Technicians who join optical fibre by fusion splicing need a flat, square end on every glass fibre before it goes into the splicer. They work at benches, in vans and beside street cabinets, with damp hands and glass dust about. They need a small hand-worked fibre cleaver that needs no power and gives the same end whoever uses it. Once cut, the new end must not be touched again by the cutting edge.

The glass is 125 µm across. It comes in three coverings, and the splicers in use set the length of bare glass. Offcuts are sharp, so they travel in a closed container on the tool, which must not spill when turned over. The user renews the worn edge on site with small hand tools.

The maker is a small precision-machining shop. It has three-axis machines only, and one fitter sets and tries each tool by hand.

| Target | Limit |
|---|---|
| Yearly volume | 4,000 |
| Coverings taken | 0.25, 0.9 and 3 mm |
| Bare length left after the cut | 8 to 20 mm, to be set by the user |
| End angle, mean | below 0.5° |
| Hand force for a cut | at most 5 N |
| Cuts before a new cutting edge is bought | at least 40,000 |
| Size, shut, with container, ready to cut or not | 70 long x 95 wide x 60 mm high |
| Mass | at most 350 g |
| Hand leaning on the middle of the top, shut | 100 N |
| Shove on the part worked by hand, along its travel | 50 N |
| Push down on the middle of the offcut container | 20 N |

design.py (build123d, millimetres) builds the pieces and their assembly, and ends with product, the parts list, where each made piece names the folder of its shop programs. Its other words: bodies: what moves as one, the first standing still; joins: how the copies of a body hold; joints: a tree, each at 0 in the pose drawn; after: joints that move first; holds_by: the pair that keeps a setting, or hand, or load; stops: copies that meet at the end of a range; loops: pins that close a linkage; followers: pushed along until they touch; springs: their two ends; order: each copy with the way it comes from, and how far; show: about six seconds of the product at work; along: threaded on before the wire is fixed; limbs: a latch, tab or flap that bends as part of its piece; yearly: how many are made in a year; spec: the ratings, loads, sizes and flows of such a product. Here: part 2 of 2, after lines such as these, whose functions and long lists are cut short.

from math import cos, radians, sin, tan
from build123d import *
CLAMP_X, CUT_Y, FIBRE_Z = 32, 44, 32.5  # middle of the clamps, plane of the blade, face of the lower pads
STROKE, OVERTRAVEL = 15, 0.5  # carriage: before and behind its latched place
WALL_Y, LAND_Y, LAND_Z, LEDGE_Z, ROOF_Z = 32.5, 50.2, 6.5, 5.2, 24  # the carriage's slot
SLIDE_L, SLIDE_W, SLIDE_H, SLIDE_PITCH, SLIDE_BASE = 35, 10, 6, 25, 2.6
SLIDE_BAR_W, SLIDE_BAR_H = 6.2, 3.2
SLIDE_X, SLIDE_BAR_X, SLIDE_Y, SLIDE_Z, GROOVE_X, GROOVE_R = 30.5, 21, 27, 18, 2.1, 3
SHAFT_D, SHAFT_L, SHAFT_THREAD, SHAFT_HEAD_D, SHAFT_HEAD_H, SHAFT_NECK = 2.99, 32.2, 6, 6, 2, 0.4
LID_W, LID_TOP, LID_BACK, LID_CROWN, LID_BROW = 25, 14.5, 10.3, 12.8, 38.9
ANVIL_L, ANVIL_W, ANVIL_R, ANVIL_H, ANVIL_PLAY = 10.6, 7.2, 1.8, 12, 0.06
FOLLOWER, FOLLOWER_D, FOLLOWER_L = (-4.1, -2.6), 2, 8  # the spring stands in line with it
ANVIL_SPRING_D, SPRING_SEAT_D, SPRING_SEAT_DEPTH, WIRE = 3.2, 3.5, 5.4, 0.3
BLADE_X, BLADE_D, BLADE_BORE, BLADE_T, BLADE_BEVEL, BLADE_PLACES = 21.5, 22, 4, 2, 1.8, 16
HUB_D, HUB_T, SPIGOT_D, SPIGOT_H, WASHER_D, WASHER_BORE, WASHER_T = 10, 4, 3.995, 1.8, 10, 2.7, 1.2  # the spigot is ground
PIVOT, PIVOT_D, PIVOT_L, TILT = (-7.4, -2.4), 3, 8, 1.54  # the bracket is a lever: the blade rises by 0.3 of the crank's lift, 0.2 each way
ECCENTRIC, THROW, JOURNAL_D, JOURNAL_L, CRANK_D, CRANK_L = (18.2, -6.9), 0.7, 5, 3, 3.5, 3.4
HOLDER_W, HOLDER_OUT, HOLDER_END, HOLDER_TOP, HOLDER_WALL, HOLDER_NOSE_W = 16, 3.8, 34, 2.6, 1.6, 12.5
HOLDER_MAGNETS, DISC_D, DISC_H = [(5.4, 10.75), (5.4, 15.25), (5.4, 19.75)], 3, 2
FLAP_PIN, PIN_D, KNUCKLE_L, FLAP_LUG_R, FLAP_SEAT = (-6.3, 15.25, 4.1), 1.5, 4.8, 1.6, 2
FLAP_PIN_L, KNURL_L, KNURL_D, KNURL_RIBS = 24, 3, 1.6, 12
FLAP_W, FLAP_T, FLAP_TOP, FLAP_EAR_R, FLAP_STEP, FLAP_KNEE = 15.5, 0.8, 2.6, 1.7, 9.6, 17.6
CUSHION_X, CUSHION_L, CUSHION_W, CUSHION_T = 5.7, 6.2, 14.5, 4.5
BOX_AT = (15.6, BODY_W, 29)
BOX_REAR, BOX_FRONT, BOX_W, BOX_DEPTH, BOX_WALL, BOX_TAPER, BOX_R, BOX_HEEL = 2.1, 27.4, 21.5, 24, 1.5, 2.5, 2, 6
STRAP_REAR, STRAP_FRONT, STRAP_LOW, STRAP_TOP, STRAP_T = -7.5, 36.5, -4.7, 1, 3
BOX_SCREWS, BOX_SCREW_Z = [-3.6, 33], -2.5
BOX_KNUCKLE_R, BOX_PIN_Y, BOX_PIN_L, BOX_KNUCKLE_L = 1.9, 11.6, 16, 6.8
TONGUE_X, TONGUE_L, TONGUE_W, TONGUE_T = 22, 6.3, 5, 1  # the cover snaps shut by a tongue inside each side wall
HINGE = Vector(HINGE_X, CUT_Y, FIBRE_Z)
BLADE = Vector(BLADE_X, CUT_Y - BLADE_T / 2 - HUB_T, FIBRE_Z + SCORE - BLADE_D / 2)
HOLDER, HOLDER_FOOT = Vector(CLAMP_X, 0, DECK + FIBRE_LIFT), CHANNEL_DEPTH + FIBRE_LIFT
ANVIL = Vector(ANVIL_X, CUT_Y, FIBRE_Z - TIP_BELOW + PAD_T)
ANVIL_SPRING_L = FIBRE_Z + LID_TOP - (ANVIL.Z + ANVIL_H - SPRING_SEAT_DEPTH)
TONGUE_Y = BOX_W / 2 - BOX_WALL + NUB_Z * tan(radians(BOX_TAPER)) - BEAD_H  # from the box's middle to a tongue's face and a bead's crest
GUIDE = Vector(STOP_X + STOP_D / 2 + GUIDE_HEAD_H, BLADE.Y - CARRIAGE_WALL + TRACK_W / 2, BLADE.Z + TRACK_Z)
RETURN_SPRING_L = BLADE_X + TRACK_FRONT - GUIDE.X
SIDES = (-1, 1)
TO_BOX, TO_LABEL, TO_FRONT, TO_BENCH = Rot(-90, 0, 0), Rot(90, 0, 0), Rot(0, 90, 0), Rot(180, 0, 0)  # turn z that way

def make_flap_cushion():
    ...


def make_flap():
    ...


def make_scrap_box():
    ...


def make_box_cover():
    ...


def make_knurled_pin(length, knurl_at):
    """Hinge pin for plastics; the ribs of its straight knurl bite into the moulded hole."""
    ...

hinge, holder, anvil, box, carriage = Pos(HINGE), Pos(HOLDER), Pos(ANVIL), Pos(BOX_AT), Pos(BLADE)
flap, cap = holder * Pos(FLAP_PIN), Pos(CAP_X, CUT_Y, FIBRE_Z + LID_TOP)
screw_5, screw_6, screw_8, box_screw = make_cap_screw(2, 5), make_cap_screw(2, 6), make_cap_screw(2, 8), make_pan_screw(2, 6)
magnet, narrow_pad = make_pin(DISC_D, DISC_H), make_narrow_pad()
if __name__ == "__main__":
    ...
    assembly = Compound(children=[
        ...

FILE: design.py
        *[holder * Pos(x, y, HOLDER_TOP - DISC_H) * magnet for x, y in HOLDER_MAGNETS],  # Holder magnet
        flap * make_flap(),  # Flap-1
        flap * Pos(CUSHION_X, 0, FLAP_TOP - FLAP_T / 2 - CUSHION_T) * make_flap_cushion(),  # Flap cushion-1

        flap * TO_BOX * Pos(0, 0, -FLAP_PIN_L / 2) * make_knurled_pin(FLAP_PIN_L, KNUCKLE_L / 2),  # Flap pin-1
        box * make_scrap_box(),  # Scrap box-1
        box * make_box_cover(),  # Box cover-1
        box * Pos(0, BOX_PIN_Y - BOX_PIN_L / 2, 0) * TO_BOX * make_knurled_pin(BOX_PIN_L, BOX_PIN_L / 2),  # Cover pin-1
        *[box * Pos(x, STRAP_T, BOX_SCREW_Z) * TO_BOX * box_screw for x in BOX_SCREWS],  # Box screw
    ])


def made(name, material, finish, **more):
    return {name: {"folder": name.lower().replace(" ", "_"), "material": material, "finish": finish, **more}}


def copies(name, *numbers):
    return [f"{name}-{n}" for n in numbers]


def put(*names, way, travel=40):
    return {"put": list(names), "from": way, "travel": travel}


def clamp(n, way):
    """A pad is bonded to its bar and skimmed there, before the bar is fitted."""
    return {"group": f"clamp {n}", "steps": [put(f"Clamp bar-{n}", way=way), put(CLAMP_PADS[n - 1], way=way)]}


ALUMINIUM, CHAMPAGNE = "aluminium 6061-T6", "#d9c2b0 anodised aluminium"
SLIDE = {"bought": "miniature ball slide 10 x 6 x 35, stroke 26", "material": "stainless steel", "finish": "ground steel", "grams": 6}
SLIDE_THREADS = [[{"male": False, "d": 2, "pitch": 0.4, "from": [s * SLIDE_PITCH / 2, 0, a], "to": [s * SLIDE_PITCH / 2, 0, b]} for s in SIDES]
                 for a, b in ((0, SLIDE_BASE), (SLIDE_H, SLIDE_H - SLIDE_BAR_H))]
DOWEL = {"material": "hardened steel, 60 HRC", "finish": "ground steel"}
F683 = {"bought": "flanged ball bearing F683ZZ, 3 x 7 x 3, flange 8.1 x 0.8", "material": "bearing steel", "finish": "steel"}
HINGE_PIN = {"material": "stainless steel", "finish": "stainless steel"}
ABOVE, BELOW, BOX_SIDE, LABEL_SIDE, FRONT = [0, 0, 1], [0, 0, -1], [0, 1, 0], [0, -1, 0], [1, 0, 0]
LID_OPEN, FLAP_OPEN, COVER_OPEN = 104, 102, 96
ANVIL_ROOM = FIBRE_Z + LID_TOP - ANVIL.Z - ANVIL_H
IN_SERVICE = {"lid": LID_OPEN, "carriage": STROKE}
ECCENTRIC_AT = BLADE + (ECCENTRIC[0], 0, ECCENTRIC[1])
ANVIL_SEAT = ANVIL + (*FOLLOWER, ANVIL_H - SPRING_SEAT_DEPTH)
TONGUES = {"near tongue": -1, "far tongue": 1}
CLAMP_PADS = ["Narrow pad-1", "Clamp pad-1", "Narrow pad-2", "Clamp pad-2"]

product = {
    "name": "Optical fibre cleaver",
    "yearly": 4000,
    "pieces": {
        **made("Body", ALUMINIUM, CHAMPAGNE),
        **made("Lid", ALUMINIUM, CHAMPAGNE),

        **made("Cap plate", ALUMINIUM, CHAMPAGNE),
        **made("Carriage", ALUMINIUM, "#e2e0e6 anodised aluminium"),
        **made("Clamp bar", ALUMINIUM, "aluminium"),
        **made("Clamp pad", "rubber NBR", "black rubber"),
        **made("Narrow pad", "rubber NBR", "black rubber"),
        **made("Buffer", "rubber NBR", "black rubber"),
        **made("Anvil", "stainless steel 303", "stainless steel"),
        **made("Anvil tip", "rubber NBR", "black rubber"),
        **made("Anvil spring", "spring steel", "steel"),
        **made("Return spring", "spring steel", "steel"),
        **made("Spring guide", "brass C360", "brass"),
        **made("Blade bracket", "alloy steel 42CrMo4", "nickel"),
        **made("Eccentric", "brass C360", "brass"),
        **made("Blade washer", "stainless steel 303", "stainless steel"),

        **made("Blade guard", "PC", "light grey plastic"),
        **made("Hinge shaft", "stainless steel 303", "stainless steel", threads=[{"male": True, "d": 3, "pitch": 0.5, "from": [0, 0, -SHAFT_L], "to": [0, 0, SHAFT_THREAD - SHAFT_L]}]),
        **made("Hinge spacer", "brass C360", "brass"),
        **made("Long spacer", "brass C360", "brass"),
        **made("Keeper", "steel DC01", "nickel"),
        **made("Holder", "PBT-GF30", "black plastic"),
        **made("Flap", "stainless steel 430", "polished stainless steel"),
        **made("Flap cushion", "foam", "black foam"),
        **made("Scrap box", "ABS", "black plastic"),
        **made("Box cover", "ABS", "black plastic"),
        **made("Label", "TPU", "gloss black plastic"),
        **made("Foot pad", "rubber NBR", "black rubber"),
        "Blade": {"bought": "fibre cleaver blade 22 x 4 x 2, 16 positions", "material": "tungsten carbide", "finish": "ground steel", "grams": 9},
        "Slide channel": {**SLIDE, "threads": SLIDE_THREADS[0]},
        "Slide bar": {**SLIDE, "threads": SLIDE_THREADS[1]},
        "Bearing inner ring": {"bought": "BEARING 683"},
        "Bearing outer ring": {"bought": "BEARING 683"},
        "Flanged bearing inner ring": {**F683, "grams": 0.15},
        "Flanged bearing outer ring": {**F683, "grams": 0.4},
        "Follower pin": {"bought": "hardened dowel pin 2 m6 x 8, steel, ISO 8734", **DOWEL, "grams": 0.2},
        "Pivot pin": {"bought": "hardened dowel pin 3 m6 x 8, steel, ISO 8734", **DOWEL, "grams": 0.44},
        "Stop pin": {"bought": "hardened dowel pin 3 m6 x 10, steel, ISO 8734", **DOWEL, "grams": 0.55},
        "Flap pin": {"bought": "knurled hinge pin 1.5 x 24, knurl at one end", **HINGE_PIN, "grams": 0.32},
        "Cover pin": {"bought": "knurled hinge pin 1.5 x 16, knurl in the middle", **HINGE_PIN, "grams": 0.21},
        "Lid magnet": {"bought": "neodymium block magnet 12 x 2 x 3, N45", "material": "neodymium", "finish": "nickel", "grams": 0.55},  # magnetised through its height
        "Holder magnet": {"bought": "MAGNET 3x2"},
        "Hinge nut": {"bought": "ISO4032 M3", "finish": "chrome"},
        "Dome nut": {"bought": "DIN1587 M3", "finish": "chrome"},
        "Lid stop screw": {"bought": "ISO4026 M2.5x5"},
        "Keeper screw": {"bought": "ISO10642 M2x5"},
        "Blade screw": {"bought": "ISO4762 M2.5x6"},
        **{name: {"bought": size, "finish": "stainless steel"} for name, size in [
            ("Clamp screw", "ISO7045 M1.6x5"), ("Box screw", "ISO7045 M2x6"), ("Cap screw", "ISO4762 M2x5"), ("Holder screw", "ISO4762 M2x6"),
            ("Carriage screw", "ISO4762 M2x6"), ("Slide screw", "ISO4762 M2x8"), ("Lock screw", "ISO4762 M2x8"), ("Lock washer", "ISO7089 M2")]},
    },
    "bodies": {
        "frame": ["Body-1"],
        "lid": ["Lid-1", "Cap plate-1", "Lid magnet-1", "Anvil spring-1", *copies("Cap screw", 1, 2), "Bearing outer ring-1", "Flanged bearing outer ring-1",
                *copies("Clamp bar", 3, 4), "Narrow pad-2", "Clamp pad-2", *copies("Clamp screw", 5, 6, 7, 8)],
        "anvil": ["Anvil-1", "Anvil tip-1", "Follower pin-1"],
        "carriage": ["Carriage-1", "Slide bar-1", "Blade guard-1", "Buffer-1", "Pivot pin-1", *copies("Carriage screw", 1, 2), *copies("Lock screw", 1, 2), *copies("Lock washer", 1, 2)],
        "eccentric": ["Eccentric-1"],
        "bracket": ["Blade bracket-1", "Blade washer-1", "Blade screw-1"],
        "blade": ["Blade-1"],
        "flap": ["Flap-1", "Flap cushion-1"],
        "cover": ["Box cover-1"],
    },
    "joins": [  # the lid's stop screw and the screws of slide and carriage also have thread lock
        *[[pad, f"Clamp bar-{n}", "glue"] for n, pad in enumerate(CLAMP_PADS, 1)],
        *[[f"Holder magnet-{n}", "Holder-1", "glue"] for n in (1, 2, 3)],
        # The outer rings slip in and the compound sets after the nut is tight, so its pull passes through the inner rings alone
        ["Bearing outer ring-1", "Lid-1", "glue"], ["Flanged bearing outer ring-1", "Lid-1", "glue"],
        ["Foot pad-1", "Body-1", "glue"], ["Label-1", "Body-1", "glue"], ["Blade guard-1", "Carriage-1", "glue"], ["Buffer-1", "Carriage-1", "glue"],
        ["Lid magnet-1", "Lid-1", "glue"], ["Anvil tip-1", "Anvil-1", "glue"], ["Follower pin-1", "Anvil-1", "glue"], ["Flap cushion-1", "Flap-1", "glue"],
        ["Stop pin-1", "Body-1", "glue"], ["Pivot pin-1", "Carriage-1", "press"], ["Flap pin-1", "Holder-1", "press"], ["Cover pin-1", "Scrap box-1", "press"],
    ],
    "joints": [
        {"name": "lid", "type": "hinge", "on": "frame", "moves": "lid", "at": HINGE, "axis": LABEL_SIDE, "range": [0, LID_OPEN], "holds_by": "hand"},
        {"name": "anvil", "type": "slide", "on": "lid", "moves": "anvil", "at": ANVIL, "axis": ABOVE, "range": [0, ANVIL_ROOM]},
        # The lid must rise only to unlatch the carriage; the cutting stroke is made with the lid shut
        {"name": "carriage", "type": "slide", "on": "frame", "moves": "carriage", "at": [SLIDE_X, WALL_Y, SLIDE_Z], "axis": FRONT, "range": [-OVERTRAVEL, STROKE],
         "after": {"lid": 10}, "holds_by": ["Follower pin-1", "Blade bracket-1"]},
        # Blade settings: the lock screws or the blade screw are slackened first, and the box is lifted off for the latter
        {"name": "eccentric", "type": "hinge", "on": "carriage", "moves": "eccentric", "at": ECCENTRIC_AT, "axis": LABEL_SIDE,
         "after": IN_SERVICE, "holds_by": ["Lock screw-1", "Blade bracket-1"]},
        {"name": "height", "type": "hinge", "on": "carriage", "moves": "bracket", "at": BLADE + (PIVOT[0], 0, PIVOT[1]), "axis": LABEL_SIDE, "range": [-TILT, TILT],
         "after": IN_SERVICE, "holds_by": ["Lock screw-1", "Blade bracket-1"]},
        {"name": "index", "type": "hinge", "on": "bracket", "moves": "blade", "at": BLADE + (0, HUB_T, 0), "axis": LABEL_SIDE,
         "after": IN_SERVICE, "holds_by": ["Blade washer-1", "Blade-1"]},
        {"name": "flap", "type": "hinge", "on": "frame", "moves": "flap", "at": HOLDER + FLAP_PIN, "axis": LABEL_SIDE, "range": [0, FLAP_OPEN], "holds_by": "hand"},
        {"name": "cover", "type": "hinge", "on": "frame", "moves": "cover", "at": Vector(BOX_AT) + (0, BOX_PIN_Y, 0), "axis": LABEL_SIDE, "range": [0, COVER_OPEN],
         "holds_by": ["Box cover-1", "Scrap box-1"]},
    ],
    "limbs": [{"name": name, "of": "Box cover-1", "box": [[TONGUE_X - TONGUE_W, BOX_W / 2 + s * TONGUE_Y - 2, -TONGUE_L - 1], [TONGUE_X + TONGUE_W, BOX_W / 2 + s * TONGUE_Y + 2, -0.1]],
               "at": Vector(BOX_AT) + (TONGUE_X, BOX_W / 2 + s * (TONGUE_Y - TONGUE_T / 2), 0), "axis": [-s, 0, 0], "range": [0, 4]} for name, s in TONGUES.items()],
    "stops": [
        {"joint": "lid", "at": 0, "between": ["Lid-1", "Lid stop screw-1"]},
        {"joint": "lid", "at": LID_OPEN, "between": ["Lid-1", "Body-1"]},
        {"joint": "anvil", "at": 0, "between": ["Anvil-1", "Lid-1"]},
        {"joint": "anvil", "at": ANVIL_ROOM, "between": ["Anvil-1", "Cap plate-1"]},
        {"joint": "carriage", "at": -OVERTRAVEL, "between": ["Carriage-1", "Spring guide-1"]},
        {"joint": "carriage", "at": STROKE, "between": ["Buffer-1", "Stop pin-1"]},
        {"joint": "flap", "at": FLAP_OPEN, "between": ["Flap-1", "Holder-1"]},
        {"joint": "cover", "at": COVER_OPEN, "between": ["Box cover-1", "Scrap box-1"]},
    ],
    "loops": [{"between": ["bracket", "eccentric"], "type": "slot", "along": FRONT, "axis": LABEL_SIDE, "at": ECCENTRIC_AT + (THROW, 0, 0)}],
    "followers": [{"joint": "anvil", "between": ["Follower pin-1", "Blade bracket-1"], "toward": -1},
                  *[{"joint": name, "between": ["Box cover-1", "Scrap box-1"], "toward": -1} for name in TONGUES]],
    "springs": [
        {"copy": "Return spring-1", "from": ["frame", GUIDE], "to": ["carriage", GUIDE + (RETURN_SPRING_L, 0, 0)]},
        {"copy": "Anvil spring-1", "from": ["anvil", ANVIL_SEAT], "to": ["lid", ANVIL_SEAT + (0, 0, ANVIL_SPRING_L)]},
    ],
    "order": [
        put("Body-1", way=ABOVE),
        put("Stop pin-1", way=BOX_SIDE),
        put("Slide channel-1", "Slide bar-1", way=BOX_SIDE),
        put(*copies("Slide screw", 1, 2), way=LABEL_SIDE),
        {"group": "carriage", "steps": [
            put("Carriage-1", way=ABOVE),
            put("Pivot pin-1", "Buffer-1", way=LABEL_SIDE),  # the pin is pressed flush with the back
            {"group": "return", "steps": [put("Spring guide-1", way=ABOVE), put("Return spring-1", way=FRONT)]},
            put("@return", way=LABEL_SIDE),
        ]},
        put("@carriage", way=BOX_SIDE),  # the wire in the cocking hole is drawn once the screws are in
        put(*copies("Carriage screw", 1, 2), way=BOX_SIDE),
        put("Eccentric-1", way=BOX_SIDE),
        {"put": ["Blade bracket-1"], "path": [[0, CRANK_L + 0.2, 0], [0, 0, 30]]},
        put(*copies("Lock washer", 1, 2), way=BOX_SIDE),
        put(*copies("Lock screw", 1, 2), way=BOX_SIDE),
        {"put": ["Blade-1"], "path": [[0, BLADE_T, 0], [0, 0, 30]]},
        put("Blade washer-1", way=ABOVE),
        put("Blade screw-1", way=BOX_SIDE),
        put("Blade guard-1", way=BOX_SIDE),
        *[clamp(n, ABOVE) for n in (1, 2)],
        put("Keeper-1", way=ABOVE),
        put("@clamp 1", way=ABOVE),
        put("@clamp 2", way=ABOVE),
        put("Keeper screw-1", *copies("Clamp screw", 1, 2, 3, 4), way=ABOVE),
        {"group": "holder", "steps": [
            put("Holder-1", way=ABOVE),
            put(*copies("Holder magnet", 1, 2, 3), way=ABOVE),
            {"group": "flap", "steps": [put("Flap-1", way=ABOVE), put("Flap cushion-1", way=BELOW)]},
            put("@flap", way=ABOVE),
            put("Flap pin-1", way=LABEL_SIDE),
        ]},
        put("@holder", way=ABOVE),
        put("Holder screw-1", way=ABOVE),
        {"group": "lid", "steps": [
            put("Lid-1", way=ABOVE),
            *[clamp(n, BELOW) for n in (3, 4)],
            put("Lid magnet-1", way=BELOW),
            put("@clamp 3", way=BELOW),
            put("@clamp 4", way=BELOW),
            put(*copies("Clamp screw", 5, 6, 7, 8), way=BELOW),
            {"group": "anvil", "steps": [put("Anvil-1", way=ABOVE), put("Follower pin-1", "Anvil tip-1", way=BELOW)]},
            put("@anvil", way=ABOVE),
            put("Anvil spring-1", way=ABOVE),
            put("Cap plate-1", way=ABOVE),
            put(*copies("Cap screw", 1, 2), way=ABOVE),
        ]},
        put("@lid", way=ABOVE),
        {"group": "shaft", "steps": [
            put("Hinge shaft-1", way=ABOVE),
            put("Flanged bearing inner ring-1", "Flanged bearing outer ring-1", way=LABEL_SIDE),
            put("Long spacer-1", way=LABEL_SIDE),
        ]},
        put("@shaft", way=BOX_SIDE),
        put("Hinge spacer-1", way=LABEL_SIDE, travel=14),
        put("Bearing inner ring-1", "Bearing outer ring-1", way=LABEL_SIDE, travel=12),
        put("Hinge spacer-2", way=LABEL_SIDE, travel=10),
        put("Hinge nut-1", way=LABEL_SIDE, travel=10),
        put("Dome nut-1", way=LABEL_SIDE, travel=8),
        put("Lid stop screw-1", way=BELOW, travel=7),
        {"group": "box", "steps": [put("Scrap box-1", way=ABOVE), put("Box cover-1", way=ABOVE), put("Cover pin-1", way=BOX_SIDE)]},
        put("@box", way=BOX_SIDE),
        put(*copies("Box screw", 1, 2), way=BOX_SIDE),
        put("Label-1", way=LABEL_SIDE),
        put("Foot pad-1", way=BELOW),
    ],
    "show": [
        {"move": {"lid": 10}, "seconds": 0.4},
        {"move": {"carriage": STROKE}, "seconds": 0.3},
        {"move": {"lid": LID_OPEN, "flap": FLAP_OPEN, "cover": COVER_OPEN}, "seconds": 1.4},
        {"move": {"flap": 0, "cover": 0}, "seconds": 1.1},
        {"move": {"lid": 0}, "seconds": 1.3},
        {"move": {"carriage": 0}, "seconds": 1.5},
    ],
    "spec": {"size": [None, None, 51], "grams": 300, "watts": 0, "mates": [],  # a bench tool: no face of it goes into a rack or bay
             "loads": [{"joint": "carriage", "newtons": 50}, {"on": "Cap plate-1", "newtons": 100, "way": BELOW}, {"on": "Scrap box-1", "newtons": 20, "way": BELOW}]},  # a hand's full force
}
